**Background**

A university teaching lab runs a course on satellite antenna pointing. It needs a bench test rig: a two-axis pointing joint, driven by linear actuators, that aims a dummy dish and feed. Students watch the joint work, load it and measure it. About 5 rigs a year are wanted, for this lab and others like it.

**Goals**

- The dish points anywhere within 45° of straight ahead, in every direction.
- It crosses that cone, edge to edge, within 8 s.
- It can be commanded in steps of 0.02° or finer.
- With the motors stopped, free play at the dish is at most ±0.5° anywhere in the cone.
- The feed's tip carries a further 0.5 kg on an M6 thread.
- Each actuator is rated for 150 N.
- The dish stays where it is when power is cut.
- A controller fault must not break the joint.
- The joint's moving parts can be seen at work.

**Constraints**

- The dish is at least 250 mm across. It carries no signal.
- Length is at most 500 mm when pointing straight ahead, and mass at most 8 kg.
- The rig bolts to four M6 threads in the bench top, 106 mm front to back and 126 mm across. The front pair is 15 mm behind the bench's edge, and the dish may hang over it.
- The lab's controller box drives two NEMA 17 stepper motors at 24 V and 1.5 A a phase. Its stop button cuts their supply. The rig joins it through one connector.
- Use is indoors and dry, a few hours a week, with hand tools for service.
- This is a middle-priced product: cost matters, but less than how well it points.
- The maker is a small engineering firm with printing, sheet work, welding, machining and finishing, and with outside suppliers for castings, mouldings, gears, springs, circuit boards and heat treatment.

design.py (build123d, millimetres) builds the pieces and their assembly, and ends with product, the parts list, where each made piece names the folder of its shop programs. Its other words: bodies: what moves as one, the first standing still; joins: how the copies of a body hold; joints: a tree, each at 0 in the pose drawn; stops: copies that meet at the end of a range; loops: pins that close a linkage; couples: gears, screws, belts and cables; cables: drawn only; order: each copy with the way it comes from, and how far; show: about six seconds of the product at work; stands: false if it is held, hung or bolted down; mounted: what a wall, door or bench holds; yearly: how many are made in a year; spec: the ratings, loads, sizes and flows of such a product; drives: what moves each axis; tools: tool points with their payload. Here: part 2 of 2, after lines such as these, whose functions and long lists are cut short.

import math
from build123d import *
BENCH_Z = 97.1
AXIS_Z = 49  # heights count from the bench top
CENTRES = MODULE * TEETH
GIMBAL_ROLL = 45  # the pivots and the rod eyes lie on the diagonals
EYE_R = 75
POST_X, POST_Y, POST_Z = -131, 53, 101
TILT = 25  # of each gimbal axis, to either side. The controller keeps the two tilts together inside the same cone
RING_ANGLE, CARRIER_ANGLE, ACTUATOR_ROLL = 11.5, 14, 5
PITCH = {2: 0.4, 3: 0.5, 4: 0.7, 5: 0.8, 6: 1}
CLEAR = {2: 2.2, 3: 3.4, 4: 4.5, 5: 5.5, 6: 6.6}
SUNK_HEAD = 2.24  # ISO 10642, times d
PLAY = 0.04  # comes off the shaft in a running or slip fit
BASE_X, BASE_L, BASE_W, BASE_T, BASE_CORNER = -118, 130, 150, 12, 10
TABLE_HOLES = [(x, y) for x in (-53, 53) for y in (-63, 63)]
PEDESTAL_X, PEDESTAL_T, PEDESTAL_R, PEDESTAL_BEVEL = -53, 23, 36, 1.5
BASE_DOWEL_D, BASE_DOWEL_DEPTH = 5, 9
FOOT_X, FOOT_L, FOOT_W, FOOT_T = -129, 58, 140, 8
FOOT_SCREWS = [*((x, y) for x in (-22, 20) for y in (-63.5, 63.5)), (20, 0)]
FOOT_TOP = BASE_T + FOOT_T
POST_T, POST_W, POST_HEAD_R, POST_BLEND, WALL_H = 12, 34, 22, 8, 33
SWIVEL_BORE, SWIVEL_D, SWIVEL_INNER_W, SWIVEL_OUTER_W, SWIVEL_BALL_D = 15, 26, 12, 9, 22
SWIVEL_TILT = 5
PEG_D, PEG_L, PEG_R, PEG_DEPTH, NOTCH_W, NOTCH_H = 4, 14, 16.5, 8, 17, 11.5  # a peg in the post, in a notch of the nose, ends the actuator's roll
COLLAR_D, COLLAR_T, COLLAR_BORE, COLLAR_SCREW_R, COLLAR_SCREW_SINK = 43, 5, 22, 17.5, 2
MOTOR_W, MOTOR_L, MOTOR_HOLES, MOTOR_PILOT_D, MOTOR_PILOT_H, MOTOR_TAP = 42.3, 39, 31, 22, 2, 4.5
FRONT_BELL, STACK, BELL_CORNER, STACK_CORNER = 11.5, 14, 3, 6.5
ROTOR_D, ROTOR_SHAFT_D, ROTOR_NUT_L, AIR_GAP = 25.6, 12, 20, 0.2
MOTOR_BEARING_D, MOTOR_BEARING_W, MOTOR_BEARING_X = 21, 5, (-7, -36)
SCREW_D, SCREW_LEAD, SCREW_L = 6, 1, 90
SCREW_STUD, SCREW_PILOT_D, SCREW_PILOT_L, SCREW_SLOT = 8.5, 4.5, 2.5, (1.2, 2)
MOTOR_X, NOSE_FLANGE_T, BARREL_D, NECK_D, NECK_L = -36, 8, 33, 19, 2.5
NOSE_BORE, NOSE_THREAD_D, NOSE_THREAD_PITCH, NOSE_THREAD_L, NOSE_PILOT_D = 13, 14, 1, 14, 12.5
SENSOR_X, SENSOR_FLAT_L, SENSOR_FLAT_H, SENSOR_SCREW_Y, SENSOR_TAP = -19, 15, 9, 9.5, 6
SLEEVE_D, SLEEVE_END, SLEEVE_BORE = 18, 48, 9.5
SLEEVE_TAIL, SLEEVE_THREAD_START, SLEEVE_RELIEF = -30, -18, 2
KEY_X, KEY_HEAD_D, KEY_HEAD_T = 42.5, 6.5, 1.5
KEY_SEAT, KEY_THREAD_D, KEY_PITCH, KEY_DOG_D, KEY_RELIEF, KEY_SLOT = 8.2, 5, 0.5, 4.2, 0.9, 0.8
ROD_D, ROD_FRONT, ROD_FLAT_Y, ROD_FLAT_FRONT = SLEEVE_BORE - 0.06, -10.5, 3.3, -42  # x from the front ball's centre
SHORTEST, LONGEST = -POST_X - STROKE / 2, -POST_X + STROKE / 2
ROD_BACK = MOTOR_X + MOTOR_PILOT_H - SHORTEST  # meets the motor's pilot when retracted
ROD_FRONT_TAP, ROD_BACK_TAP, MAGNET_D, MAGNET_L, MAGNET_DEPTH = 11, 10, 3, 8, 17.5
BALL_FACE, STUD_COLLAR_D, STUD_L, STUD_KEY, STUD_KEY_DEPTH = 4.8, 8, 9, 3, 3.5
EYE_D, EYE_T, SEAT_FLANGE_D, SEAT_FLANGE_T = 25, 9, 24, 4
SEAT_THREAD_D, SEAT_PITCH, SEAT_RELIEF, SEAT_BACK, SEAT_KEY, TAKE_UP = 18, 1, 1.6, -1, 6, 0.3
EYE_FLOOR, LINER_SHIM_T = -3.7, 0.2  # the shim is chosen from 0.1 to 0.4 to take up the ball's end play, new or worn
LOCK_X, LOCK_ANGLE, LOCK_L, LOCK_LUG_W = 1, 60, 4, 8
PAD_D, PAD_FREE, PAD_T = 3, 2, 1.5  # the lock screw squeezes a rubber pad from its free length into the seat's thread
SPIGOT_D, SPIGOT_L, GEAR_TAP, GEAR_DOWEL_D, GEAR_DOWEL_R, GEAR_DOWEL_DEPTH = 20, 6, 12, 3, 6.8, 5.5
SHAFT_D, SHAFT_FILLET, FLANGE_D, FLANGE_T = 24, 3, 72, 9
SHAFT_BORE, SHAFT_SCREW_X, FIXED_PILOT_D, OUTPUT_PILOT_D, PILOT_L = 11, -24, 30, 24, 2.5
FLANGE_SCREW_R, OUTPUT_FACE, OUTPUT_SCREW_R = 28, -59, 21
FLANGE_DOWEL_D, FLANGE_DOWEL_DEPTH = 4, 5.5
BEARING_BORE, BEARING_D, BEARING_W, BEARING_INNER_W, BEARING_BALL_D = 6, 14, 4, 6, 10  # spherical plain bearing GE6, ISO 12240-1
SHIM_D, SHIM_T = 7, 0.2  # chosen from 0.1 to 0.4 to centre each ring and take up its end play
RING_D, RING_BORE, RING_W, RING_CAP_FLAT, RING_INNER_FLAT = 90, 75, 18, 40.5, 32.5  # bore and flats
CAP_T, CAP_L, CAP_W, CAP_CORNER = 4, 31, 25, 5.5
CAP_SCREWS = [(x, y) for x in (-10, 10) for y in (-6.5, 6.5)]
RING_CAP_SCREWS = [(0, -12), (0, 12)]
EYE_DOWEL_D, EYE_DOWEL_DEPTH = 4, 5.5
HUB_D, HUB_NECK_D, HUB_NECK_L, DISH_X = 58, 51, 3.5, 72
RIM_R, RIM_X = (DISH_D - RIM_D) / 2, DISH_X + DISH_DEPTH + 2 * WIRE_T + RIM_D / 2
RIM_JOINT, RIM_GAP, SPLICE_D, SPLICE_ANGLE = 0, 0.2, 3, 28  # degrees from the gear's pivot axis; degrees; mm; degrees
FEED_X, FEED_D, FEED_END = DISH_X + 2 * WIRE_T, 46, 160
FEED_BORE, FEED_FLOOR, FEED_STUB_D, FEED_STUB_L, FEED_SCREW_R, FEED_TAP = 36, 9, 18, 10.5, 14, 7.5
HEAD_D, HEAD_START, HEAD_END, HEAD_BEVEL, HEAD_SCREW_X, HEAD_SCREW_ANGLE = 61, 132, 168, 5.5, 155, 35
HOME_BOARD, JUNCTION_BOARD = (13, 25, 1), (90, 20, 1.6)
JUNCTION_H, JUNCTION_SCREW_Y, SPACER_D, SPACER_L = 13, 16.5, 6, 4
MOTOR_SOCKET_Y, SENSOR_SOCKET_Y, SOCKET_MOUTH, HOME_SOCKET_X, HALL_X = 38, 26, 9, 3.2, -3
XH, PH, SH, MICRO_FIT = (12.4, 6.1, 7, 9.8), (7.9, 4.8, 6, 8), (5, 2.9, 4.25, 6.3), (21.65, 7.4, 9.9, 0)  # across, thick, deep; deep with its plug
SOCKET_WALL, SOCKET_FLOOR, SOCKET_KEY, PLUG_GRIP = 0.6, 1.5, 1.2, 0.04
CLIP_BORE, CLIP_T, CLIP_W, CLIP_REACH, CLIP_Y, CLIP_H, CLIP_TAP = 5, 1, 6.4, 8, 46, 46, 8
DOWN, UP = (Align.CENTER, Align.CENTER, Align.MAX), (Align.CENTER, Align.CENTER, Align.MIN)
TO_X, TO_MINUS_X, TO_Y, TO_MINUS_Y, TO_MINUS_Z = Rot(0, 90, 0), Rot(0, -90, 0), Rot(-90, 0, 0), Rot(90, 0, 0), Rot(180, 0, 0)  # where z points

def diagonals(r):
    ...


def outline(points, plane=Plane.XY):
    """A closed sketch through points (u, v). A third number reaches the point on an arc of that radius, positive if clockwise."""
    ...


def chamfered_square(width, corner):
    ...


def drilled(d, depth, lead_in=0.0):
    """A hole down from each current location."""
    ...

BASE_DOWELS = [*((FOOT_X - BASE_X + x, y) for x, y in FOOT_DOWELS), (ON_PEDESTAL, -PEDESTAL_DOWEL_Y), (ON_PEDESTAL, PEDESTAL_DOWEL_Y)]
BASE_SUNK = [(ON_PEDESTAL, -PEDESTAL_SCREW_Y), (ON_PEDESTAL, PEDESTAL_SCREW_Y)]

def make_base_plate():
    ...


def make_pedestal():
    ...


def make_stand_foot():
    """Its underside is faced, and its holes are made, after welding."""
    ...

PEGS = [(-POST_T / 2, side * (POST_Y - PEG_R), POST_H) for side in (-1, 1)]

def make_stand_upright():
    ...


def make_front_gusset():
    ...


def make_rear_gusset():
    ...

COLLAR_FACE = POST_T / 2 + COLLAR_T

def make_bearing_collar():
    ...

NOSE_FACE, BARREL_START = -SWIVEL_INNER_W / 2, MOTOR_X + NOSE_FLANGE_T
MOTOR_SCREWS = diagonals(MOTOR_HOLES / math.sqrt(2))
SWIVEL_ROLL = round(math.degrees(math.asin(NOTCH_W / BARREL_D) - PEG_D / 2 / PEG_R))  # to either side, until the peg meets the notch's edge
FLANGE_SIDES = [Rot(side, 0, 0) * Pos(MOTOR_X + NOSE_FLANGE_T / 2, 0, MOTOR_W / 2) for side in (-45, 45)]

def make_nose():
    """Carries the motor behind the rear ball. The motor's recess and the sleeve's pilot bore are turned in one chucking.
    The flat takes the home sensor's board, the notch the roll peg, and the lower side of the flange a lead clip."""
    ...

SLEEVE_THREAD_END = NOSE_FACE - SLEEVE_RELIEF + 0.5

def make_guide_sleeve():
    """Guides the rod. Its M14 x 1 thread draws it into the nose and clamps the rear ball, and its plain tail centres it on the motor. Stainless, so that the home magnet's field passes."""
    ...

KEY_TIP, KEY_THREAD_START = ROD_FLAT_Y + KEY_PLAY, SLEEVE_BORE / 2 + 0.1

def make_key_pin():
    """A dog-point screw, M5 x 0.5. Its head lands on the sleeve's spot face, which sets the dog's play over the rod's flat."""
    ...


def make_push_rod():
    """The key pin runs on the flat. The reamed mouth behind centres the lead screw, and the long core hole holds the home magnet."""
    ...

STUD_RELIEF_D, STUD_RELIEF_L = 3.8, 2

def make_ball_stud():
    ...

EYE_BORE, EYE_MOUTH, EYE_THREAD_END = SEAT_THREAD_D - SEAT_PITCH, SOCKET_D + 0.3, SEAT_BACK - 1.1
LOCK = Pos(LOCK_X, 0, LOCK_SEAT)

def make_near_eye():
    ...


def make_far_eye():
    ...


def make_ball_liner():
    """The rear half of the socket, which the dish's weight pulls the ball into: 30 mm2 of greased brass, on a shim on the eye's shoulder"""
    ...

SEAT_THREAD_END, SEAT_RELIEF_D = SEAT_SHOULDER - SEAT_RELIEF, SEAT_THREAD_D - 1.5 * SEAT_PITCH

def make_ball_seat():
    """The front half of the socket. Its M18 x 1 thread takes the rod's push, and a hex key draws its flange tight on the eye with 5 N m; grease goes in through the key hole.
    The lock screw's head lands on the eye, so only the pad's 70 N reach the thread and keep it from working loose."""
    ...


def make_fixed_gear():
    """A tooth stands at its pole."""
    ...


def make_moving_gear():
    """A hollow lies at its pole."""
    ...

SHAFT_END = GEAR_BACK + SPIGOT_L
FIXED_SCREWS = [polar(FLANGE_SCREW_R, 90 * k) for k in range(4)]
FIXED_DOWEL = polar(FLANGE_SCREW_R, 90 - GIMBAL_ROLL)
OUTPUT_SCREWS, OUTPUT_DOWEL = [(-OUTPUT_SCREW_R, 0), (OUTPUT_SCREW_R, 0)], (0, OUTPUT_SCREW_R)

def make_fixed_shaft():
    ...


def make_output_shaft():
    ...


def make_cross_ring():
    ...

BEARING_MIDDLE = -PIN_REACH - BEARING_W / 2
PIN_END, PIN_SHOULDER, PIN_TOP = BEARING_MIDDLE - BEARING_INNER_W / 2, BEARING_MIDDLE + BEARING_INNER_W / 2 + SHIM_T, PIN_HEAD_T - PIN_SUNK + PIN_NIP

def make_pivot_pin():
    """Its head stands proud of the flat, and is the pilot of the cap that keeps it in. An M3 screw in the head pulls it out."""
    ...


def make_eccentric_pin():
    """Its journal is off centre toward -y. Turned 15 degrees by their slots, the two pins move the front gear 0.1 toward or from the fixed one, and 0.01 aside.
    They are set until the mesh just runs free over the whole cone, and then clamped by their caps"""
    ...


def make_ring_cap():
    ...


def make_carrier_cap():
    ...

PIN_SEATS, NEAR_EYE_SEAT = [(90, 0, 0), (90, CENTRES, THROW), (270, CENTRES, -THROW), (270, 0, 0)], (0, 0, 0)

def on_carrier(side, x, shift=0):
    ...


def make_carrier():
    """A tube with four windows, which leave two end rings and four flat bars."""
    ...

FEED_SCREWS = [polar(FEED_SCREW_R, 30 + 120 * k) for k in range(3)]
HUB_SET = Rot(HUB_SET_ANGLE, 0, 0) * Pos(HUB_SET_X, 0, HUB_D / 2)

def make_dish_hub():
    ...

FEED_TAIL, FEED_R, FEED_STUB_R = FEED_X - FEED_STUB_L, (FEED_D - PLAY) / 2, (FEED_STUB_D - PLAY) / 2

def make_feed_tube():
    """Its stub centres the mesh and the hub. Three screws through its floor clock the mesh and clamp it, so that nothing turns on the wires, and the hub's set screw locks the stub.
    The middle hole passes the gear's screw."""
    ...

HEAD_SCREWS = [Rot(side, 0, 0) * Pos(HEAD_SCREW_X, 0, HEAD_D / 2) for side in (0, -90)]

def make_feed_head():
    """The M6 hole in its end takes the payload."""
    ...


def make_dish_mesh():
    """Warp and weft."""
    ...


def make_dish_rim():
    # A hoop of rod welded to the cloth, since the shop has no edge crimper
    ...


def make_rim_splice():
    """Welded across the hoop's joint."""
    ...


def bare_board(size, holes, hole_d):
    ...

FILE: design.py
HOME_HOLES, JUNCTION_HOLES = [(0, -SENSOR_SCREW_Y), (0, SENSOR_SCREW_Y)], [(-JUNCTION_SCREW_Y, 0), (JUNCTION_SCREW_Y, 0)]


def make_home_board():
    return bare_board(HOME_BOARD, HOME_HOLES, 2.2)


def make_junction_board():
    return bare_board(JUNCTION_BOARD, JUNCTION_HOLES, 3.2)


# ======== Bought parts ========

STACK_X = -FRONT_BELL - STACK
LEAD_EXIT = (-MOTOR_L + 4, -MOTOR_W / 2, 0)


def make_motor_stator():
    with BuildPart() as motor:
        for start, length, corner in ((0, FRONT_BELL, BELL_CORNER), (-FRONT_BELL, STACK, STACK_CORNER), (STACK_X, MOTOR_L + STACK_X, BELL_CORNER)):
            extrude(outline(chamfered_square(MOTOR_W, corner), Plane.YZ.offset(start)), amount=length, dir=(-1, 0, 0))
        with Locations(TO_X):
            Cylinder(MOTOR_PILOT_D / 2, MOTOR_PILOT_H, align=UP)
            with Locations(*MOTOR_SCREWS):
                drilled(3, MOTOR_TAP)
        with Locations(Pos(MOTOR_PILOT_H, 0, 0) * TO_X):
            drilled(SCREW_D + 0.6, MOTOR_L + MOTOR_PILOT_H)
        front, back = MOTOR_BEARING_X
        room = [(-1, 0), (-1, 8), (front + MOTOR_BEARING_W, 8), (front + MOTOR_BEARING_W, MOTOR_BEARING_D / 2), (front, MOTOR_BEARING_D / 2), (front, ROTOR_D / 2 + AIR_GAP)]
        room += [(back + MOTOR_BEARING_W, ROTOR_D / 2 + AIR_GAP), (back + MOTOR_BEARING_W, MOTOR_BEARING_D / 2), (back, MOTOR_BEARING_D / 2), (back, 8), (back - 1, 8), (back - 1, 0)]
        revolve(outline(room), Axis.X, mode=Mode.SUBTRACT)
        with Locations(*[Pos(-MOTOR_L, y, z) * TO_MINUS_X for y, z in MOTOR_SCREWS]):
            drilled(5.8, 1.5)  # heads of the tie screws
        with Locations(Pos(*LEAD_EXIT) * TO_MINUS_Y):
            Box(5, 8, 1.5, align=UP)  # lead grommet
    return motor.part


def make_motor_rotor():
    """A hollow shaft with the magnet stack outside and the nut inside."""
    front, back = MOTOR_BEARING_X
    r, nut_end = ROTOR_SHAFT_D / 2, front + MOTOR_BEARING_W - ROTOR_NUT_L
    section = [(front + MOTOR_BEARING_W, SCREW_D / 2 + 0.03), (front + MOTOR_BEARING_W, r), (front, r), (front, r + 1.2), (-FRONT_BELL, r + 1.2), (-FRONT_BELL, ROTOR_D / 2), (STACK_X, ROTOR_D / 2), (STACK_X, r + 1.2)]
    section += [(back + MOTOR_BEARING_W, r + 1.2), (back + MOTOR_BEARING_W, r), (back, r), (back, SCREW_D / 2 + 0.5), (nut_end, SCREW_D / 2 + 0.5), (nut_end, SCREW_D / 2 + 0.03)]
    with BuildPart() as rotor:
        revolve(outline(section), Axis.X)
    return rotor.part


def make_lead_screw():
    """T6 x 1, with a plain pilot and an M4 end in front and a driver's slot behind."""
    with BuildPart() as screw:
        with Locations(TO_X):
            Cylinder(SCREW_D / 2, SCREW_L, align=DOWN)
            Cylinder((SCREW_PILOT_D - PLAY / 2) / 2, SCREW_PILOT_L, align=UP)
            Cylinder(2, SCREW_STUD, align=UP)
        with Locations(Pos(-SCREW_L, 0, 0) * TO_MINUS_X):
            Box(SCREW_SLOT[0], SCREW_D, SCREW_SLOT[1], align=DOWN, mode=Mode.SUBTRACT)
    return screw.part


def tube(outside, inside, length):
    with BuildPart() as ring:
        with BuildSketch():
            Circle(outside / 2)
            Circle(inside / 2, mode=Mode.SUBTRACT)
        extrude(amount=length)
        chamfer(ring.edges().filter_by(GeomType.CIRCLE), 0.2)
    return ring.part


def make_motor_bearing_outer():
    return tube(MOTOR_BEARING_D, 15.5, MOTOR_BEARING_W)


def make_motor_bearing_inner():
    return tube(14.9, ROTOR_SHAFT_D, MOTOR_BEARING_W)


def spherical_race(outside, ball_d, width):
    with BuildPart() as race:
        Cylinder(outside / 2, width)
        chamfer(race.edges().filter_by(GeomType.CIRCLE), 0.3)
        Sphere(ball_d / 2 + 0.03, mode=Mode.SUBTRACT)
    return race.part


def bored_ball(ball_d, bore, width):
    with BuildPart() as ball:
        Sphere(ball_d / 2)
        Cylinder(ball_d, width, mode=Mode.INTERSECT)
        with Locations(*[turn * Pos(0, 0, width / 2) for turn in (Rot(), TO_MINUS_Z)]):
            drilled(bore, width, 0.3)
    return ball.part


def make_pivot_bearing_outer():
    return spherical_race(BEARING_D, BEARING_BALL_D, BEARING_W)


def make_pivot_bearing_inner():
    return bored_ball(BEARING_BALL_D, BEARING_BORE, BEARING_INNER_W)


def make_swivel_outer():
    return spherical_race(SWIVEL_D, SWIVEL_BALL_D, SWIVEL_OUTER_W)


def make_swivel_inner():
    return bored_ball(SWIVEL_BALL_D, SWIVEL_BORE, SWIVEL_INNER_W)


def make_spacer():
    return tube(SPACER_D, 3.2, SPACER_L)


def make_shim(inside, outside, thickness):
    with BuildPart() as shim:
        Cylinder(outside / 2, thickness, align=UP)
        Cylinder(inside / 2, thickness, align=UP, mode=Mode.SUBTRACT)
    return shim.part


def make_lead_clip():
    """A P-clip. Its screw is at the origin, and the leads run along y."""
    r = CLIP_BORE / 2 + CLIP_T
    with BuildPart() as clip:
        with BuildSketch(Plane.XZ):
            with Locations((CLIP_W / 2, 0)):
                Rectangle(CLIP_REACH + CLIP_W / 2, 2 * CLIP_T, align=(Align.MAX, Align.MIN))
            with Locations((-CLIP_REACH, r)):
                Circle(r)
                Circle(CLIP_BORE / 2, mode=Mode.SUBTRACT)
        extrude(amount=CLIP_W / 2, both=True)
        with Locations((0, 0, 2 * CLIP_T)):
            drilled(CLEAR[3], 2 * CLIP_T)
    return clip.part


def make_socket(length, width, height, _):
    """A shrouded header with a key slot in one wall."""
    with BuildPart() as socket:
        Box(length, width, height, align=UP)
        with BuildSketch(Plane.XY.offset(SOCKET_FLOOR)):
            Rectangle(length - 2 * SOCKET_WALL, width - 2 * SOCKET_WALL)
            Rectangle(SOCKET_KEY, width / 2, align=(Align.CENTER, Align.MIN))
        extrude(amount=height, mode=Mode.SUBTRACT)
    return socket.part


def make_plug(length, width, height, mated):
    with BuildPart() as plug:
        with BuildSketch(Plane.XY.offset(SOCKET_FLOOR)):
            Rectangle(length - 2 * SOCKET_WALL + PLUG_GRIP, width - 2 * SOCKET_WALL + PLUG_GRIP)
            Rectangle(SOCKET_KEY, width / 2, align=(Align.CENTER, Align.MIN))
        extrude(amount=mated - SOCKET_FLOOR)
        with Locations((0, 0, mated)):
            Box(length, width, (mated - height) / 2, align=DOWN)
    return plug.part


def make_pin(d, length):
    """ISO 2338 dowel, a rod magnet or a lock pad."""
    with BuildPart() as pin:
        Cylinder(d / 2, length, align=UP)
        chamfer(pin.edges().filter_by(GeomType.CIRCLE), d / 10)
    return pin.part


def make_screw(standard, d, length):
    r = d / 2
    head_r, head_h = {"ISO4762": {3: (2.75, 3), 4: (3.5, 4), 6: (5, 6)}, "ISO7380": {3: (2.85, 1.65)}, "ISO7045": {2: (2, 1.6), 3: (2.8, 2.4), 5: (4.75, 3.7)}}.get(standard, {}).get(d, (SUNK_HEAD * r, 0))
    head = {
        "ISO4762": [(r, 0), (head_r, 0), (head_r, 0.9 * head_h), (head_r - 0.1 * head_h, head_h)],
        "ISO7380": [(r, 0), (head_r, 0), (head_r, 0.15 * head_h), (0.4 * head_r, head_h, -1.1 * head_r)],
        "ISO7045": [(r, 0), (head_r, 0), (head_r, 0.45 * head_h), (0.6 * head_r, head_h, -head_r)],
        "ISO10642": [(r, r - head_r), (head_r, 0)],
        "ISO4026": [(r, 0)],
    }[standard]
    with BuildPart() as screw:
        revolve(outline([(0, -length), (0.8 * r, -length), (r, 0.2 * r - length), *head, (0, head_h)], Plane.XZ), Axis.Z)
        with BuildSketch(Plane.XY.offset(head_h)):
            if standard == "ISO7045":
                Rectangle(d, d / 5)
                Rectangle(d / 5, d)
            else:
                RegularPolygon({"ISO4762": 0.82, "ISO4026": 0.5}.get(standard, 0.64) * r, 6, major_radius=False)
        extrude(amount=-0.42 * d, mode=Mode.SUBTRACT)
    return screw.part


# ======== Places ========


def gimbal(ring_angle, carrier_angle):
    """Rear ring, carrier, front ring and dish. The gears make the front angles equal to the rear ones."""
    rear = FIXED * Rot(0, 0, ring_angle)
    carrier = rear * Rot(0, carrier_angle, 0)
    front = carrier * Pos(CENTRES, 0, 0) * Rot(0, carrier_angle, 0)
    return rear, carrier, front, front * Rot(0, 0, ring_angle)


def point(place, *p):
    return (place * Pos(*p)).position


def way(place, *p):
    return point(place, *p) - place.position


BENCH = Pos(0, 0, BENCH_Z)
FIXED = BENCH * Pos(0, 0, AXIS_Z) * Rot(GIMBAL_ROLL, 0, 0)
REAR_RING, CARRIER, FRONT_RING, DISH = gimbal(RING_ANGLE, CARRIER_ANGLE)
MOVING = DISH * Rot(0, 0, 180)
SIDES = ("near", "far")
EYE_SIDES = (0, 270)
POSTS = [BENCH * Pos(POST_X, y, POST_Z) for y in (-POST_Y, POST_Y)]
EYES = [CARRIER * Rot(side, 0, 0) * Pos(0, 0, EYE_R) for side in EYE_SIDES]
SEATS = [eye * Rot(angle, 0, 0) for eye, angle in zip(EYES, (LOCK_ANGLE, -LOCK_ANGLE))]
AIMS = [eye.position - post.position for eye, post in zip(EYES, POSTS)]
SLEEVES = [Location(Plane(post.position, aim, aim.cross(Vector(0, 1, 0)))) * Rot(ACTUATOR_ROLL, 0, 0) for post, aim in zip(POSTS, AIMS)]
RODS = [sleeve * Pos(aim.length, 0, 0) for sleeve, aim in zip(SLEEVES, AIMS)]
NOSES = [sleeve * Rot(inboard, 0, 0) for sleeve, inboard in zip(SLEEVES, (-90, 90))]
MOTORS = [sleeve * Rot(leads_inboard, 0, 0) * Pos(MOTOR_X, 0, 0) for sleeve, leads_inboard in zip(SLEEVES, (135, 45))]
NOSE_CLIPS = [nose * side * Rot(0, 0, turn) for nose, side, turn in zip(NOSES, FLANGE_SIDES, (90, -90))]
HOME_BOARDS = [nose * Pos(SENSOR_X, 0, SENSOR_FLAT_H) * Rot(0, 0, 180) for nose in NOSES]
JUNCTION = BENCH * Location(Plane((POST_X - POST_T / 2 - SPACER_L, 0, FOOT_TOP + JUNCTION_H), (0, -1, 0), (-1, 0, 0)))
MOTOR_SOCKETS, SENSOR_SOCKETS = ([JUNCTION * Pos(side * y, SOCKET_MOUTH - size[2], JUNCTION_BOARD[2] + size[1] / 2) * TO_Y * Rot(0, 0, 180) for side in (1, -1)] for y, size in ((MOTOR_SOCKET_Y, XH), (SENSOR_SOCKET_Y, PH)))
CLIPS = [BENCH * Location(Plane((POST_X - POST_T / 2, side * CLIP_Y, FOOT_TOP + CLIP_H), (0, side, 0), (-1, 0, 0))) for side in (-1, 1)]
HOME_SOCKETS = [board * Pos(HOME_SOCKET_X, 0, HOME_BOARD[2]) * Rot(0, 0, 90) for board in HOME_BOARDS]
RING_SEATS = [ring * Rot(side, 0, 0) * Pos(0, 0, RING_CAP_FLAT) for ring in (REAR_RING, FRONT_RING) for side in (0, 180)]
CARRIER_SEATS = [CARRIER * on_carrier(*seat) for seat in PIN_SEATS]
PIVOTS = [*RING_SEATS, *(CARRIER * on_carrier(side, x) for side, x, _ in PIN_SEATS)]
PLAIN_PIVOTS, ECCENTRIC_PIVOTS = (1, 2, 3, 4, 5, 8), (6, 7)
CAP_SEATS = [*CARRIER_SEATS, CARRIER * on_carrier(*NEAR_EYE_SEAT)]
BASE, FOOT, UPRIGHT = BENCH * Pos(BASE_X, 0, 0), BENCH * Pos(FOOT_X, 0, BASE_T), BENCH * Pos(POST_X, 0, FOOT_TOP)
HEAD = DISH * Rot(HEAD_SCREW_ANGLE, 0, 0)

if __name__ == "__main__":
    gussets = make_front_gusset(), make_rear_gusset()
    collar, nose, sleeve, rod, stud, seat = make_bearing_collar(), make_nose(), make_guide_sleeve(), make_push_rod(), make_ball_stud(), make_ball_seat()
    stator, rotor, lead_screw, home_board = make_motor_stator(), make_motor_rotor(), make_lead_screw(), make_home_board()
    cross_ring, pin, ring_cap, carrier_cap = make_cross_ring(), make_pivot_pin(), make_ring_cap(), make_carrier_cap()
    cap_screw = make_screw("ISO10642", 4, 10)
    assembly = Compound(children=[
        BASE * make_base_plate(),  # Base plate-1
        *[BASE * Pos(x, y, BASE_T) * make_screw("ISO10642", 6, 20) for x, y in TABLE_HOLES],  # Table screw
        *[BASE * Pos(x, y, BASE_T - 10) * make_pin(BASE_DOWEL_D, 16) for x, y in BASE_DOWELS],  # Base dowel
        BENCH * Pos(PEDESTAL_X, 0, AXIS_Z) * make_pedestal(),  # Pedestal-1
        *[BASE * Pos(x, y) * TO_MINUS_Z * make_screw("ISO10642", 6, 25) for x, y in BASE_SUNK],  # Pedestal screw
        FOOT * make_stand_foot(),  # Stand foot-1
        *[FOOT * Pos(x, y, FOOT_T) * make_screw("ISO4762", 6, 18) for x, y in FOOT_SCREWS],  # Foot screw
        UPRIGHT * make_stand_upright(),  # Stand upright-1
        *[UPRIGHT * Pos(POST_T / 2, y, 0) * Rot(90, 0, 0) * gussets[0] for y in (-POST_Y, POST_Y)],  # Front gusset
        *[UPRIGHT * Pos(-POST_T / 2, y, 0) * Rot(90, 180, 0) * gussets[1] for y in (-POST_Y, POST_Y)],  # Rear gusset
        *[UPRIGHT * Pos(x + PEG_DEPTH, y, z) * TO_MINUS_X * make_pin(PEG_D, PEG_L) for x, y, z in PEGS],  # Roll peg
        *[post * TO_X * make_swivel_outer() for post in POSTS],  # Swivel outer
        *[place * TO_X * make_swivel_inner() for place in SLEEVES],  # Swivel inner
        *[post * collar for post in POSTS],  # Bearing collar
        *[post * Pos(COLLAR_FACE - COLLAR_SCREW_SINK, y, z) * TO_X * make_screw("ISO4762", 3, 10) for post in POSTS for y, z in diagonals(COLLAR_SCREW_R)],  # Collar screw
        *[place * sleeve for place in SLEEVES],  # Guide sleeve
        *[place * Pos(KEY_X, 0, 0) * Rot(0, 0, -90) * make_key_pin() for place in SLEEVES],  # Key pin
        *[place * nose for place in NOSES],  # Nose
        *[place * stator for place in MOTORS],  # Motor stator
        *[place * rotor for place in MOTORS],  # Motor rotor
        *[place * Pos(x, 0, 0) * TO_X * make_motor_bearing_outer() for place in MOTORS for x in MOTOR_BEARING_X],  # Motor bearing outer
        *[place * Pos(x, 0, 0) * TO_X * make_motor_bearing_inner() for place in MOTORS for x in MOTOR_BEARING_X],  # Motor bearing inner
        *[place * Pos(NOSE_FLANGE_T, y, z) * TO_X * make_screw("ISO7380", 3, 12) for place in MOTORS for y, z in MOTOR_SCREWS],  # Motor screw
        *[place * Pos(ROD_BACK, 0, 0) * lead_screw for place in RODS],  # Lead screw
        *[place * rod for place in RODS],  # Push rod
        *[place * Pos(ROD_BACK + MAGNET_DEPTH, 0, 0) * TO_MINUS_X * make_pin(MAGNET_D, MAGNET_L) for place in RODS],  # Home magnet
        *[place * stud for place in RODS],  # Ball stud
        *[place * home_board for place in HOME_BOARDS],  # Home board
        *[place * Pos(x, y, HOME_BOARD[2]) * make_screw("ISO7045", 2, 6) for place in HOME_BOARDS for x, y in HOME_HOLES],  # Home board screw
        *[place * make_socket(*SH) for place in HOME_SOCKETS],  # Home socket
        *[place * make_plug(*SH) for place in HOME_SOCKETS],  # Home plug
        JUNCTION * make_junction_board(),  # Junction board-1
        JUNCTION * Pos(0, 0, JUNCTION_BOARD[2]) * make_socket(*MICRO_FIT),  # Controller socket-1
        *[place * make_socket(*XH) for place in MOTOR_SOCKETS],  # Motor socket
        *[place * make_plug(*XH) for place in MOTOR_SOCKETS],  # Motor plug
        *[place * make_socket(*PH) for place in SENSOR_SOCKETS],  # Sensor socket
        *[place * make_plug(*PH) for place in SENSOR_SOCKETS],  # Sensor plug
        *[JUNCTION * Pos(x, y, -SPACER_L) * make_spacer() for x, y in JUNCTION_HOLES],  # Spacer
        *[JUNCTION * Pos(x, y, JUNCTION_BOARD[2]) * make_screw("ISO7045", 3, 12) for x, y in JUNCTION_HOLES],  # Junction screw
        *[place * make_lead_clip() for place in [*CLIPS, *NOSE_CLIPS]],  # Lead clip
        *[place * Pos(0, 0, 2 * CLIP_T) * make_screw("ISO7045", 3, 8) for place in [*CLIPS, *NOSE_CLIPS]],  # Clip screw
        FIXED * make_fixed_shaft(),  # Fixed shaft-1
        *[FIXED * Pos(PEDESTAL_X + FLANGE_T, y, z) * TO_X * make_screw("ISO4762", 6, 20) for y, z in FIXED_SCREWS],  # Flange screw
        *[place * TO_X * Pos(0, 0, -5) * make_pin(FLANGE_DOWEL_D, 10) for place in (FIXED * Pos(PEDESTAL_X, *FIXED_DOWEL), MOVING * Pos(OUTPUT_FACE, *OUTPUT_DOWEL))],  # Flange dowel
        FIXED * make_fixed_gear(),  # Fixed gear-1
        MOVING * make_moving_gear(),  # Moving gear-1
        *[place * Pos(SHAFT_END - 5, 0, GEAR_DOWEL_R) * TO_X * make_pin(GEAR_DOWEL_D, 10) for place in (FIXED, MOVING)],  # Gear dowel
        *[place * Pos(SHAFT_SCREW_X, 0, 0) * TO_MINUS_X * make_screw("ISO4762", 6, 30) for place in (FIXED, MOVING)],  # Gear screw
        *[place * cross_ring for place in (REAR_RING, FRONT_RING)],  # Cross ring
        *[PIVOTS[n - 1] * TO_MINUS_X * pin for n in PLAIN_PIVOTS],  # Pivot pin
        *[place * Rot(0, 0, turn) * TO_MINUS_X * make_eccentric_pin() for place, turn in zip(CARRIER_SEATS[1:3], (0, 180))],  # Eccentric pin
        *[place * Pos(0, 0, PIN_SHOULDER - SHIM_T) * make_shim(BEARING_BORE, SHIM_D, SHIM_T) for place in PIVOTS],  # Pivot shim
        *[place * Pos(0, 0, BEARING_MIDDLE) * make_pivot_bearing_outer() for place in PIVOTS],  # Pivot bearing outer
        *[place * Pos(0, 0, BEARING_MIDDLE) * make_pivot_bearing_inner() for place in PIVOTS],  # Pivot bearing inner
        *[place * ring_cap for place in RING_SEATS],  # Ring cap
        *[place * Pos(x, y, CAP_T) * cap_screw for place in RING_SEATS for x, y in RING_CAP_SCREWS],  # Ring cap screw
        CARRIER * make_carrier(),  # Carrier-1
        *[place * carrier_cap for place in CARRIER_SEATS[:3]],  # Carrier cap
        *[place * Pos(x, y, CAP_T) * cap_screw for place in CAP_SEATS for x, y in CAP_SCREWS],  # Cap screw
        CAP_SEATS[-1] * Pos(0, 0, -5) * make_pin(EYE_DOWEL_D, 10),  # Eye dowel-1
        EYES[0] * make_near_eye(),  # Near eye-1
        EYES[1] * make_far_eye(),  # Far eye-1
        *[place * Pos(EYE_FLOOR, 0, 0) * TO_X * make_shim(EYE_MOUTH, EYE_BORE - 0.1, LINER_SHIM_T) for place in EYES],  # Liner shim
        *[place * make_ball_liner() for place in EYES],  # Ball liner
        *[place * seat for place in SEATS],  # Ball seat
        *[place * Pos(LOCK_X, 0, SEAT_THREAD_D / 2) * make_pin(PAD_D, PAD_FREE) for place in SEATS],  # Lock pad
        *[place * LOCK * make_screw("ISO4762", 4, LOCK_L) for place in SEATS],  # Lock screw
        MOVING * make_output_shaft(),  # Output shaft-1
        DISH * make_dish_hub(),  # Dish hub-1
        *[MOVING * Pos(OUTPUT_FACE + FLANGE_T, y, z) * TO_X * make_screw("ISO7045", 5, 20) for y, z in OUTPUT_SCREWS],  # Hub screw
        DISH * HUB_SET * Pos(0, 0, FEED_STUB_R + 20 - HUB_D / 2) * make_screw("ISO4026", 5, 20),  # Hub set screw-1
        DISH * make_dish_mesh(),  # Dish mesh-1
        DISH * Pos(RIM_X, 0, 0) * Rot(RIM_JOINT + RIM_GAP / 2, 0, 0) * make_dish_rim(),  # Dish rim-1
        DISH * Pos(RIM_X, 0, 0) * Rot(RIM_JOINT - SPLICE_ANGLE / 2, 0, 0) * make_rim_splice(),  # Rim splice-1
        DISH * make_feed_tube(),  # Feed tube-1
        *[DISH * Pos(FEED_X + FEED_FLOOR, y, z) * TO_X * make_screw("ISO4762", 4, 16) for y, z in FEED_SCREWS],  # Feed screw
        HEAD * make_feed_head(),  # Feed head-1
        *[HEAD * place * Pos(0, 0, FEED_R + 6 - HEAD_D / 2) * make_screw("ISO4026", 4, 6) for place in HEAD_SCREWS],  # Head screw
    ])


# ======== The product ========


def copies(piece, *numbers):
    return [f"{piece}-{n}" for n in numbers]


def made(name, material, finish, **more):
    return {name: {"folder": name.lower().replace(" ", "_"), "material": material, "finish": finish, **more}}


def thread(male, d, pitch, start, end):
    return {"male": male, "d": d, "pitch": pitch, "from": start, "to": end}


def put(names, source=None, travel=30):
    return {"put": names, **({"from": source, "travel": travel} if source is not None else {})}


def bearing(n):
    return [f"Pivot bearing outer-{n}", f"Pivot bearing inner-{n}"]


def rod_travel(ring_angle, carrier_angle):
    carrier = gimbal(ring_angle, carrier_angle)[1]
    return {f"{name} rod": round((point(carrier * Rot(side, 0, 0), 0, 0, EYE_R) - post.position).length - aim.length, 1) for name, side, post, aim in zip(SIDES, EYE_SIDES, POSTS, AIMS)}


ALUMINIUM, STEEL, ALLOY, STAINLESS, BRASS = "aluminium 6061-T6", "steel C45", "alloy steel 42CrMo4", "stainless steel 303", "brass C360"
BLACK, BLACKENED = "#2c2f31 anodised aluminium", "blackened steel"
MOTOR = "NEMA 17 non-captive linear stepper motor, 1.5 A, 1.8 degrees, with T6 x 1 lead screw"
# The mesh is a strainer blank, which wire weavers sell ready domed. Its holes are punched by hand, with the hub as the template, and it is painted with its rim.
MESH = "domed strainer blank of woven steel wire, 274 x 23, 4.5 mm pitch, 0.5 mm wire"
SWIVEL = "spherical plain bearing GE15C 15 x 26 x 12"
PIVOT = "spherical plain bearing GE6C 6 x 14 x 6"
PIVOT_BODIES = [("frame", "rear ring")] * 2 + [("dish", "front ring")] * 2 + [(ring, "carrier") for ring in ("rear ring", "front ring", "front ring", "rear ring")]  # bearing's, pin's
PIVOT_HOSTS = ["Fixed gear-1"] * 2 + ["Moving gear-1"] * 2 + copies("Cross ring", 1, 2, 2, 1)
EYE_THREAD = thread(False, SEAT_THREAD_D, SEAT_PITCH, (EYE_T / 2, 0, 0), (EYE_THREAD_END, 0, 0))

pieces = {
    **made("Base plate", ALUMINIUM, BLACK), **made("Pedestal", ALUMINIUM, BLACK), **made("Stand foot", ALUMINIUM, BLACK), **made("Stand upright", ALUMINIUM, BLACK),
    **made("Front gusset", ALUMINIUM, BLACK), **made("Rear gusset", ALUMINIUM, BLACK), **made("Bearing collar", BRASS, "brass"),
    **made("Nose", ALUMINIUM, BLACK, threads=[thread(False, NOSE_THREAD_D, NOSE_THREAD_PITCH, (NOSE_FACE, 0, 0), (NOSE_FACE - NOSE_THREAD_L, 0, 0))]),
    **made("Guide sleeve", STAINLESS, BLACKENED, threads=[thread(True, NOSE_THREAD_D, NOSE_THREAD_PITCH, (SLEEVE_THREAD_END, 0, 0), (SLEEVE_THREAD_START, 0, 0)), thread(False, KEY_THREAD_D, KEY_PITCH, (KEY_X, -KEY_SEAT, 0), (KEY_X, -SLEEVE_BORE / 2, 0))]),

    **made("Push rod", STAINLESS, "chrome", threads=[thread(False, 5, PITCH[5], (ROD_FRONT, 0, 0), (ROD_FRONT - ROD_FRONT_TAP, 0, 0))]),
    **made("Ball stud", ALLOY, "steel", threads=[thread(True, 5, PITCH[5], (ROD_FRONT - STUD_RELIEF_L, 0, 0), (ROD_FRONT - STUD_L, 0, 0))]),
    **made("Near eye", STEEL, BLACKENED, threads=[EYE_THREAD]), **made("Far eye", STEEL, BLACKENED, threads=[EYE_THREAD]),
    **made("Ball seat", BRASS, "brass", threads=[thread(True, SEAT_THREAD_D, SEAT_PITCH, (SEAT_THREAD_END, 0, 0), (SEAT_BACK, 0, 0))]),
    **made("Fixed shaft", STEEL, BLACKENED), **made("Output shaft", STEEL, BLACKENED), **made("Fixed gear", ALLOY, BLACKENED), **made("Moving gear", ALLOY, BLACKENED),
    **made("Cross ring", STEEL, BLACKENED), **made("Pivot pin", ALLOY, BLACKENED), **made("Ring cap", STEEL, BLACKENED), **made("Carrier cap", STEEL, BLACKENED), **made("Carrier", ALUMINIUM, BLACK),
    **made("Dish hub", ALUMINIUM, BLACK), **made("Feed tube", ALUMINIUM, BLACK),
    **made("Feed head", ALUMINIUM, BLACK), **made("Dish rim", "mild steel S235", "black paint"), **made("Rim splice", "mild steel S235", "black paint"),
    **made("Home board", "FR4", "green"), **made("Junction board", "FR4", "green"),
    **made("Key pin", STAINLESS, "stainless steel", threads=[thread(True, KEY_THREAD_D, KEY_PITCH, (KEY_SEAT - KEY_RELIEF, 0, 0), (KEY_THREAD_START, 0, 0))]),
    **made("Ball liner", BRASS, "brass"), **made("Eccentric pin", ALLOY, BLACKENED),
    "Dish mesh": {"bought": MESH, "finish": "black paint", "material": "steel", "grams": 44},
    "Motor stator": {"bought": MOTOR, "finish": "#303436 paint", "grams": 215, "threads": [thread(False, 3, PITCH[3], (0, y, z), (-MOTOR_TAP, y, z)) for y, z in MOTOR_SCREWS]},
    "Motor rotor": {"bought": MOTOR, "finish": "steel", "grams": 55},
    "Motor bearing outer": {"bought": MOTOR, "finish": "steel", "grams": 4},
    "Motor bearing inner": {"bought": MOTOR, "finish": "steel", "grams": 2},
    "Lead screw": {"bought": MOTOR, "finish": "stainless steel", "grams": 18, "threads": [thread(True, 4, PITCH[4], (SCREW_PILOT_L, 0, 0), (SCREW_STUD, 0, 0))]},
    "Swivel outer": {"bought": SWIVEL, "finish": "steel", "grams": 14},
    "Swivel inner": {"bought": SWIVEL, "finish": "chrome", "grams": 13},
    "Pivot bearing outer": {"bought": PIVOT, "finish": "steel", "grams": 2.4},
    "Pivot bearing inner": {"bought": PIVOT, "finish": "chrome", "grams": 1.9},
    "Spacer": {"bought": "nylon spacer 3.2 x 6 x 4", "finish": "black plastic", "material": "PA6", "grams": 0.1},
    "Pivot shim": {"bought": "precision shim ring 6 x 7 x 0.2", "finish": "steel", "material": "steel", "grams": 0.02},
    "Liner shim": {"bought": "precision shim ring 13 x 17 x 0.2", "finish": "steel", "material": "steel", "grams": 0.15},
    "Lead clip": {"bought": "nylon P-clip for 5 mm, M3", "finish": "black plastic", "material": "PA6", "grams": 0.3},
    "Lock pad": {"bought": "polyurethane rubber plug 3 x 2, 90 Shore A", "finish": "black rubber", "material": "rubber", "grams": 0.02},
    "Home magnet": {"bought": "MAGNET 3x8"},
    **{name: {"bought": kind, "finish": "black plastic", "material": "PA6", "grams": grams} for name, (kind, grams) in {
        "Controller socket": ("Molex Micro-Fit 43045-1212 header, 12 ways, 5 A", 2),
        "Motor socket": ("JST S4B-XH-A header, 4 ways, 3 A", 0.4), "Motor plug": ("JST XHP-4 plug, 3 A", 0.4),
        "Sensor socket": ("JST S3B-PH-K header, 3 ways, 2 A", 0.2), "Sensor plug": ("JST PHR-3 plug, 2 A", 0.2),
        "Home socket": ("JST BM03B-SRSS-TB header, 3 ways, 1 A", 0.1), "Home plug": ("JST SHR-03V-S plug, 1 A", 0.1),
    }.items()},
    **{name: {"bought": size} for name, size in {"Base dowel": "ISO2338 5x16", "Flange dowel": "ISO2338 4x10", "Eye dowel": "ISO2338 4x10", "Gear dowel": "ISO2338 3x10", "Roll peg": "ISO2338 4x14"}.items()},
    **{name: {"bought": size, "finish": "stainless steel"} for name, size in {"Table screw": "ISO10642 M6x20", "Cap screw": "ISO10642 M4x10", "Ring cap screw": "ISO10642 M4x10", "Motor screw": "ISO7380 M3x12", "Hub screw": "ISO7045 M5x20", "Home board screw": "ISO7045 M2x6", "Junction screw": "ISO7045 M3x12", "Clip screw": "ISO7045 M3x8", "Lock screw": "ISO4762 M4x4"}.items()},
    **{name: {"bought": size, "finish": BLACKENED} for name, size in {"Pedestal screw": "ISO10642 M6x25", "Foot screw": "ISO4762 M6x18", "Collar screw": "ISO4762 M3x10", "Flange screw": "ISO4762 M6x20", "Gear screw": "ISO4762 M6x30", "Feed screw": "ISO4762 M4x16", "Hub set screw": "ISO4026 M5x20", "Head screw": "ISO4026 M4x6"}.items()},
}

bodies = {
    "frame": ["Base plate-1"],
    "rear ring": ["Cross ring-1", *copies("Ring cap", 1, 2), *copies("Ring cap screw", 1, 2, 3, 4)],
    "carrier": ["Carrier-1", "Near eye-1", "Far eye-1", "Eye dowel-1", *copies("Carrier cap", 1, 2, 3), *copies("Cap screw", *range(1, 21)), *(c for piece in ("Liner shim", "Ball liner", "Ball seat", "Lock pad", "Lock screw") for c in copies(piece, 1, 2))],
    "front ring": ["Cross ring-2", *copies("Ring cap", 3, 4), *copies("Ring cap screw", 5, 6, 7, 8)],
    "dish": ["Moving gear-1", "Output shaft-1", "Gear dowel-2", "Gear screw-2", "Flange dowel-2", "Dish hub-1", *copies("Hub screw", 1, 2), "Hub set screw-1", "Dish mesh-1", "Dish rim-1", "Rim splice-1", "Feed tube-1", *copies("Feed screw", 1, 2, 3), "Feed head-1", *copies("Head screw", 1, 2)],
}
# Every thread goes in with medium, removable threadlocker, but for those of the boards, clips and ball seats. The lead screws' M4 ends, which carry reversing torque, take the strong grade.
joins = [
    ["Stand upright-1", "Stand foot-1", "weld"],  # TIG fillets. The foot's underside and holes, and the bearing seats, are machined afterwards
    *([gusset, other, "weld"] for piece in ("Front gusset", "Rear gusset") for gusset in copies(piece, 1, 2) for other in ("Stand upright-1", "Stand foot-1")),
    ["Rim splice-1", "Dish rim-1", "weld"],
    ["Dish rim-1", "Dish mesh-1", "weld"],  # resistance welds where the wires cross the hoop
    *([dowel, "Base plate-1", "press"] for dowel in copies("Base dowel", 1, 2, 3, 4)),
    ["Flange dowel-1", "Pedestal-1", "press"], ["Flange dowel-2", "Dish hub-1", "press"], ["Eye dowel-1", "Carrier-1", "press"],
    ["Controller socket-1", "Junction board-1", "solder"],
    ["Gear dowel-1", "Fixed shaft-1", "press"], ["Gear dowel-2", "Output shaft-1", "press"],
]
PINS = {n: f"{piece}-{k}" for piece, pivots in (("Pivot pin", PLAIN_PIVOTS), ("Eccentric pin", ECCENTRIC_PIVOTS)) for k, n in enumerate(pivots, 1)}
for n, ((outer_body, pin_body), host) in enumerate(zip(PIVOT_BODIES, PIVOT_HOSTS), 1):
    bodies[outer_body].append(f"Pivot bearing outer-{n}")
    bodies[pin_body] += [PINS[n], f"Pivot shim-{n}", f"Pivot bearing inner-{n}"]
    joins += [[f"Pivot bearing outer-{n}", host, "press"], [f"Pivot bearing inner-{n}", PINS[n], "glue"]]  # removable retaining compound, once shimmed

joints = [
    {"name": name, "type": "hinge", "on": on, "moves": moves, "at": place.position, "axis": way(place, *axis), "range": [-TILT - angle, TILT - angle]}
    for name, on, moves, place, axis, angle in (
        ("rear ring", "frame", "rear ring", REAR_RING, (0, 0, 1), RING_ANGLE),
        ("carrier", "rear ring", "carrier", REAR_RING, (0, 1, 0), CARRIER_ANGLE),
        ("front ring", "carrier", "front ring", FRONT_RING, (0, 1, 0), CARRIER_ANGLE),
        ("dish", "front ring", "dish", FRONT_RING, (0, 0, 1), RING_ANGLE),
    )
]
# The ring teeth drive in the plane of tilt, with 0.014 degrees of play each way, and hold across it by their curvature (see BACKLASH). The one mesh is listed once for each axis
couples = [{"follows": follows, "drive": drive, "ratio": 1, "between": ["Moving gear-1", "Fixed gear-1"]} for follows, drive in (("front ring", "carrier"), ("dish", "rear ring"))]
stops, loops, drives, cables, actuator_steps, lead_steps, eye_steps = [], [], [], [], [], [], []

# Supply: the controller's fused box gives two bipolar driver outputs (24 V, 1.5 A a phase, cut by its stop button) and 5 V, 0.1 A for the sensors,
# all through the latching 12-way socket of the junction board. Each motor: four-core lead, 0.25 mm2, to its 4-way socket there (3 A).
# Each home sensor: three-core lead (5 V, ground, 100 mV/mT output) to its 3-way socket, and on to an analogue input of the controller.
# The magnet swings it by 0.4 V at 21 mm behind neutral, and through zero at 27 mm, 4.5 mm before the rear stop. Homing is at half current, both rods together:
# each retracts to the swing's peak, or comes forward to it, and waits there, which keeps the gears' stop rims apart. Both go 21 mm out again, and then
# each finds its zero with the other near neutral. The screws lock themselves, so there is no brake.
for n, (side, sleeve_place, aim, sign) in enumerate(zip(SIDES, SLEEVES, AIMS, (-1, 1)), 1):
    case, slide, spin, along = f"{side} actuator", f"{side} rod", f"{side} rotor", aim.normalized()
    pair, four, rolls = (2 * n - 1, 2 * n), range(4 * n - 3, 4 * n + 1), [-SWIVEL_ROLL - ACTUATOR_ROLL, SWIVEL_ROLL - ACTUATOR_ROLL]
    other = f"{SIDES[2 - n]} rod"
    bodies[case] = [*(f"{piece}-{n}" for piece in ("Guide sleeve", "Swivel inner", "Key pin", "Nose", "Motor stator", "Home board", "Home socket", "Home plug")), *copies("Motor bearing outer", *pair), *copies("Motor screw", *four), *copies("Home board screw", *pair), f"Lead clip-{n + 2}", f"Clip screw-{n + 2}"]
    bodies[slide] = [f"{piece}-{n}" for piece in ("Push rod", "Lead screw", "Home magnet", "Ball stud")]
    bodies[spin] = [f"Motor rotor-{n}", *copies("Motor bearing inner", *pair)]
    joins += [[f"Swivel outer-{n}", "Stand upright-1", "press"], [f"Roll peg-{n}", "Stand upright-1", "press"], [f"Home magnet-{n}", f"Push rod-{n}", "glue"]]
    for lead, board in (("Motor", "Junction board-1"), ("Sensor", "Junction board-1"), ("Home", f"Home board-{n}")):
        joins += [[f"{lead} socket-{n}", board, "solder"], [f"{lead} plug-{n}", f"{lead} socket-{n}", "press"]]
    joints += [
        # The linkage uses 5 of the bearing's 8 degrees. Friction holds the roll, and the peg ends it while the leads are still slack
        {"name": f"{side} swivel", "type": "ball", "on": "frame", "moves": case, "at": sleeve_place.position, "axis": along, "range": {"tilt": [-SWIVEL_TILT, SWIVEL_TILT], "lean": [-SWIVEL_TILT, SWIVEL_TILT], "turn": rolls}},
        # A rod has its whole stroke while the other is near neutral; elsewhere the gears' stop rims end it sooner
        {"name": slide, "type": "slide", "on": case, "moves": slide, "at": sleeve_place.position, "axis": along, "range": [SHORTEST - aim.length, LONGEST - aim.length], "after": {other: rod_travel(0, 0)[other]}},
        {"name": spin, "type": "hinge", "on": case, "moves": spin, "at": sleeve_place.position, "axis": along},
    ]
    stops += [{"joint": slide, "at": SHORTEST - aim.length, "between": [f"Push rod-{n}", f"Motor stator-{n}"]}, {"joint": slide, "at": LONGEST - aim.length, "between": [f"Push rod-{n}", f"Key pin-{n}"]}]
    stops += [{"joint": f"{side} swivel.turn", "at": roll, "between": [f"Nose-{n}", f"Roll peg-{n}"]} for roll in rolls]
    loops.append({"between": [slide, "carrier"], "type": "ball", "at": EYES[n - 1].position, "axis": along})
    couples.append({"follows": spin, "drive": slide, "ratio": -360 / SCREW_LEAD, "between": [f"Motor rotor-{n}", f"Lead screw-{n}"], "unit": True})
    drives.append({"joint": slide, "by": [f"Motor stator-{n}", f"Motor rotor-{n}"], "rated": 150, "peak": 220, "speed": 10, "brake": False})
    motor, home, down = MOTORS[n - 1], HOME_BOARDS[n - 1], (0, 0, -1)
    motor_plug, sensor_plug, home_plug = point(MOTOR_SOCKETS[n - 1], 0, 0, XH[3]), point(SENSOR_SOCKETS[n - 1], 0, 0, PH[3]), point(HOME_SOCKETS[n - 1], 0, 0, SH[3])
    in_clip = lambda shift: ["frame", point(CLIPS[n - 1], shift - CLIP_REACH, 0, CLIP_BORE / 2 + CLIP_T), down]
    on_nose = lambda shift, forward: [case, point(NOSE_CLIPS[n - 1], shift - CLIP_REACH, 0, CLIP_BORE / 2 + CLIP_T), along * forward]
    slack = lambda x, y, z, *heading: ["frame", point(BENCH, x, sign * y, z), (heading[0], sign * heading[1], heading[2])]
    # Both leads are clipped on the nose and on the post, and flex only in the loops between
    cables += [
        {"d": 3, "finish": "dark red plastic", "through": [[case, point(motor, *LEAD_EXIT) + way(motor, 0, -1.5, 0), way(motor, 0, -1, 0)], on_nose(1, 1), slack(-144, 19, 83, 1, 0, -2), in_clip(1), ["frame", motor_plug, down]]},
        {"d": 2, "finish": "black plastic", "through": [[case, home_plug, way(home, 0, 0, 1)], on_nose(-1.5, -1), slack(-177, 19, 88, 0, -1, 0), slack(-165, 9, 84, 1, 0, 0), slack(-144, 20, 76, 1, 3, 0), in_clip(-1.5), ["frame", sensor_plug, down]]},
    ]
    # Each thread is made alone: the rod, held by its flat, on the lead screw, turned by its slot; then the sleeve, by its four holes, into the nose, held by its flange.
    # The rod turns freely until the key pin is in, so it doesn't matter where the sleeve's thread ends.
    actuator_steps += [
        {"group": case, "steps": [
            put([f"Motor stator-{n}", f"Motor rotor-{n}", f"Lead screw-{n}", *copies("Motor bearing outer", *pair), *copies("Motor bearing inner", *pair)]),
            {"group": slide, "steps": [put([f"Push rod-{n}"]), put([f"Home magnet-{n}"], -along)]},
            put([f"@{slide}"], along, 20),
            put([f"Nose-{n}"], along, 200),
            put(copies("Motor screw", *four), along),
            {"group": f"{side} sensor", "steps": [put([f"Home board-{n}"]), put([f"Home socket-{n}"], way(home, 0, 0, 1))]},
            put([f"@{side} sensor"], way(home, 0, 0, 1)),
            put(copies("Home board screw", *pair), way(home, 0, 0, 1)),
            put([f"Lead clip-{n + 2}"], way(NOSE_CLIPS[n - 1], 0, 0, 1), 20),
            put([f"Clip screw-{n + 2}"], way(NOSE_CLIPS[n - 1], 0, 0, 1), 20),
        ]},
        put([f"@{case}"], -along, 170),
        put([f"Guide sleeve-{n}"], along, 180),
        put([f"Key pin-{n}"], way(sleeve_place, 0, -1, 0), 15),
    ]
    lead_steps += [put([f"Home plug-{n}"], way(home, 0, 0, 1), 15), put([f"Motor plug-{n}", f"Sensor plug-{n}"], (0, 0, 1), 12), put([f"Lead clip-{n}"], (-1, 0, 0), 20), put([f"Clip screw-{n}"], (-1, 0, 0), 20)]
    forward, out = way(EYES[n - 1], 1, 0, 0), way(SEATS[n - 1], 0, 0, 1)
    eye_steps += [put([f"Liner shim-{n}"], forward, 15), put([f"Ball liner-{n}"], forward, 15), put([f"Ball stud-{n}"], along, 28), put([f"Ball seat-{n}"], forward, 15), put([f"Lock pad-{n}"], out, 15), put([f"Lock screw-{n}"], out, 15)]


def shimmed_pin(n):
    """The shim rides on the journal in a dab of grease."""
    out = way(PIVOTS[n - 1], 0, 0, 1)
    return [{"group": f"pivot {n}", "steps": [put([PINS[n]]), put([f"Pivot shim-{n}"], -out, 10)]}, put([f"@pivot {n}"], out)]


def hung_gear(gear, n, axis):
    """A gear with its bearings, pivoted in cross ring n."""
    own, ring_bearings = (2 * n - 1, 2 * n), ((5, 8), (6, 7))[n - 1]
    out = lambda k: way(PIVOTS[k - 1], 0, 0, 1)
    return [
        put([gear]), *(put(bearing(k), out(k)) for k in own),
        put([f"Cross ring-{n}"], axis, 50), *(put(bearing(k), out(k)) for k in ring_bearings),
        *(step for k in own for step in (*shimmed_pin(k), put([f"Ring cap-{k}"], out(k)), put(copies("Ring cap screw", 2 * k - 1, 2 * k), out(k)))),
    ]


X, Z, POINTING = Vector(1, 0, 0), Vector(0, 0, 1), way(DISH, 1, 0, 0)
# Rods, sleeves, key pins, ball studs and ball seats are screwed home, and are listed by their straight travel alone
order = [
    put(["Base plate-1"]),
    put(copies("Base dowel", 1, 2, 3, 4), Z),
    put(["Pedestal-1"], Z),
    put(copies("Pedestal screw", 1, 2), -Z),
    put(copies("Table screw", 1, 2, 3, 4), Z),
    put(["Flange dowel-1"], X),
    put(["Fixed shaft-1"], X),
    put(copies("Flange screw", 1, 2, 3, 4), X),
    put(["Gear dowel-1"], X),
    {"group": "stand", "steps": [
        put(["Stand foot-1"]),
        put(["Stand upright-1"], Z),
        {"put": copies("Front gusset", 1, 2), "path": [(0, 0, 3), (30, 0, 30)]},
        {"put": copies("Rear gusset", 1, 2), "path": [(0, 0, 3), (-30, 0, 30)]},
        put(copies("Roll peg", 1, 2), -X),
        *(put([f"Swivel outer-{n}", f"Swivel inner-{n}"], X) for n in (1, 2)),
        put(copies("Bearing collar", 1, 2), X),
        put(copies("Collar screw", *range(1, 9)), X),
    ]},
    put(["@stand"], Z, 130),
    put(copies("Foot screw", *range(1, len(FOOT_SCREWS) + 1)), Z),
    put(copies("Spacer", 1, 2), -X),
    {"group": "junction", "steps": [put(["Junction board-1"]), put(["Controller socket-1", *copies("Motor socket", 1, 2), *copies("Sensor socket", 1, 2)], -X)]},
    put(["@junction"], -X),
    put(copies("Junction screw", 1, 2), -X),
    *actuator_steps,
    *lead_steps,
    {"group": "gimbal", "steps": [
        put(["Carrier-1"]),
        {"group": "rear gear", "steps": hung_gear("Fixed gear-1", 1, -way(REAR_RING, 1, 0, 0))},
        put(["@rear gear"], -way(CARRIER, 1, 0, 0), 60),
        {"group": "front gear", "steps": hung_gear("Moving gear-1", 2, way(FRONT_RING, 1, 0, 0))},
        put(["@front gear"], way(CARRIER, 1, 0, 0), 60),
        *(step for k in (5, 6, 7, 8) for step in shimmed_pin(k)),
        put(["Eye dowel-1"], way(CAP_SEATS[-1], 0, 0, 1)),
        *(step for k, (cap, place) in enumerate(zip([*copies("Carrier cap", 1, 2, 3), "Far eye-1", "Near eye-1"], CAP_SEATS)) for step in (put([cap], way(place, 0, 0, 1)), put(copies("Cap screw", *range(4 * k + 1, 4 * k + 5)), way(place, 0, 0, 1)))),
    ]},
    put(["@gimbal"], X, 60),
    put(["Gear screw-1"], -X, 170),
    *eye_steps,
    {"group": "output", "steps": [
        put(["Feed tube-1"]),
        {"group": "reflector", "steps": [put(["Dish rim-1"]), put(["Rim splice-1"], POINTING), put(["Dish mesh-1"], -POINTING, 40)]},
        put(["@reflector"], -POINTING, 50),
        put(["Dish hub-1"], -POINTING),
        put(copies("Feed screw", 1, 2, 3), POINTING, 110),
        put(["Hub set screw-1"], way(DISH * HUB_SET, 0, 0, 1)),
        put(["Flange dowel-2"], -POINTING), put(["Output shaft-1"], -POINTING), put(copies("Hub screw", 1, 2), -POINTING), put(["Gear dowel-2"], -POINTING),
    ]},
    put(["@output"], POINTING, 50),
    put(["Gear screw-2"], POINTING, 180),
    put(["Feed head-1"], POINTING, 40),
    *(put([f"Head screw-{n}"], way(HEAD * place, 0, 0, 1)) for n, place in enumerate(HEAD_SCREWS, 1)),
]

# The bench and the controller's box, with its cable, are separate and left out
product = {
    "name": "Spherical-gear antenna pointing joint",
    "yearly": 5,
    "pieces": pieces,
    "bodies": bodies,
    "joins": joins,
    "joints": joints,
    "stops": stops,
    "loops": loops,
    "couples": couples,
    "drives": drives,
    "tools": [{"on": "Feed head-1", "at": point(DISH, HEAD_END, 0, 0), "payload_kg": 0.5}],
    "cables": cables,
    "order": order,
    "show": [{"move": rod_travel(*angles), "seconds": 1.7} for angles in ((13, -13), (-13, -13), (-13, 13), (RING_ANGLE, CARRIER_ANGLE))],
    "stands": False,
    "mounted": ["Base plate-1", *copies("Table screw", 1, 2, 3, 4)],
    "spec": {
        "grams": 6700,
        "volts": 24,
        "mates": [["Nose-1", "NEMA 17"], ["Nose-2", "NEMA 17"], ["Feed head-1", "M6"]],
        "loads": [{"joint": f"{side} rod", "newtons": 150} for side in SIDES],
    },
}
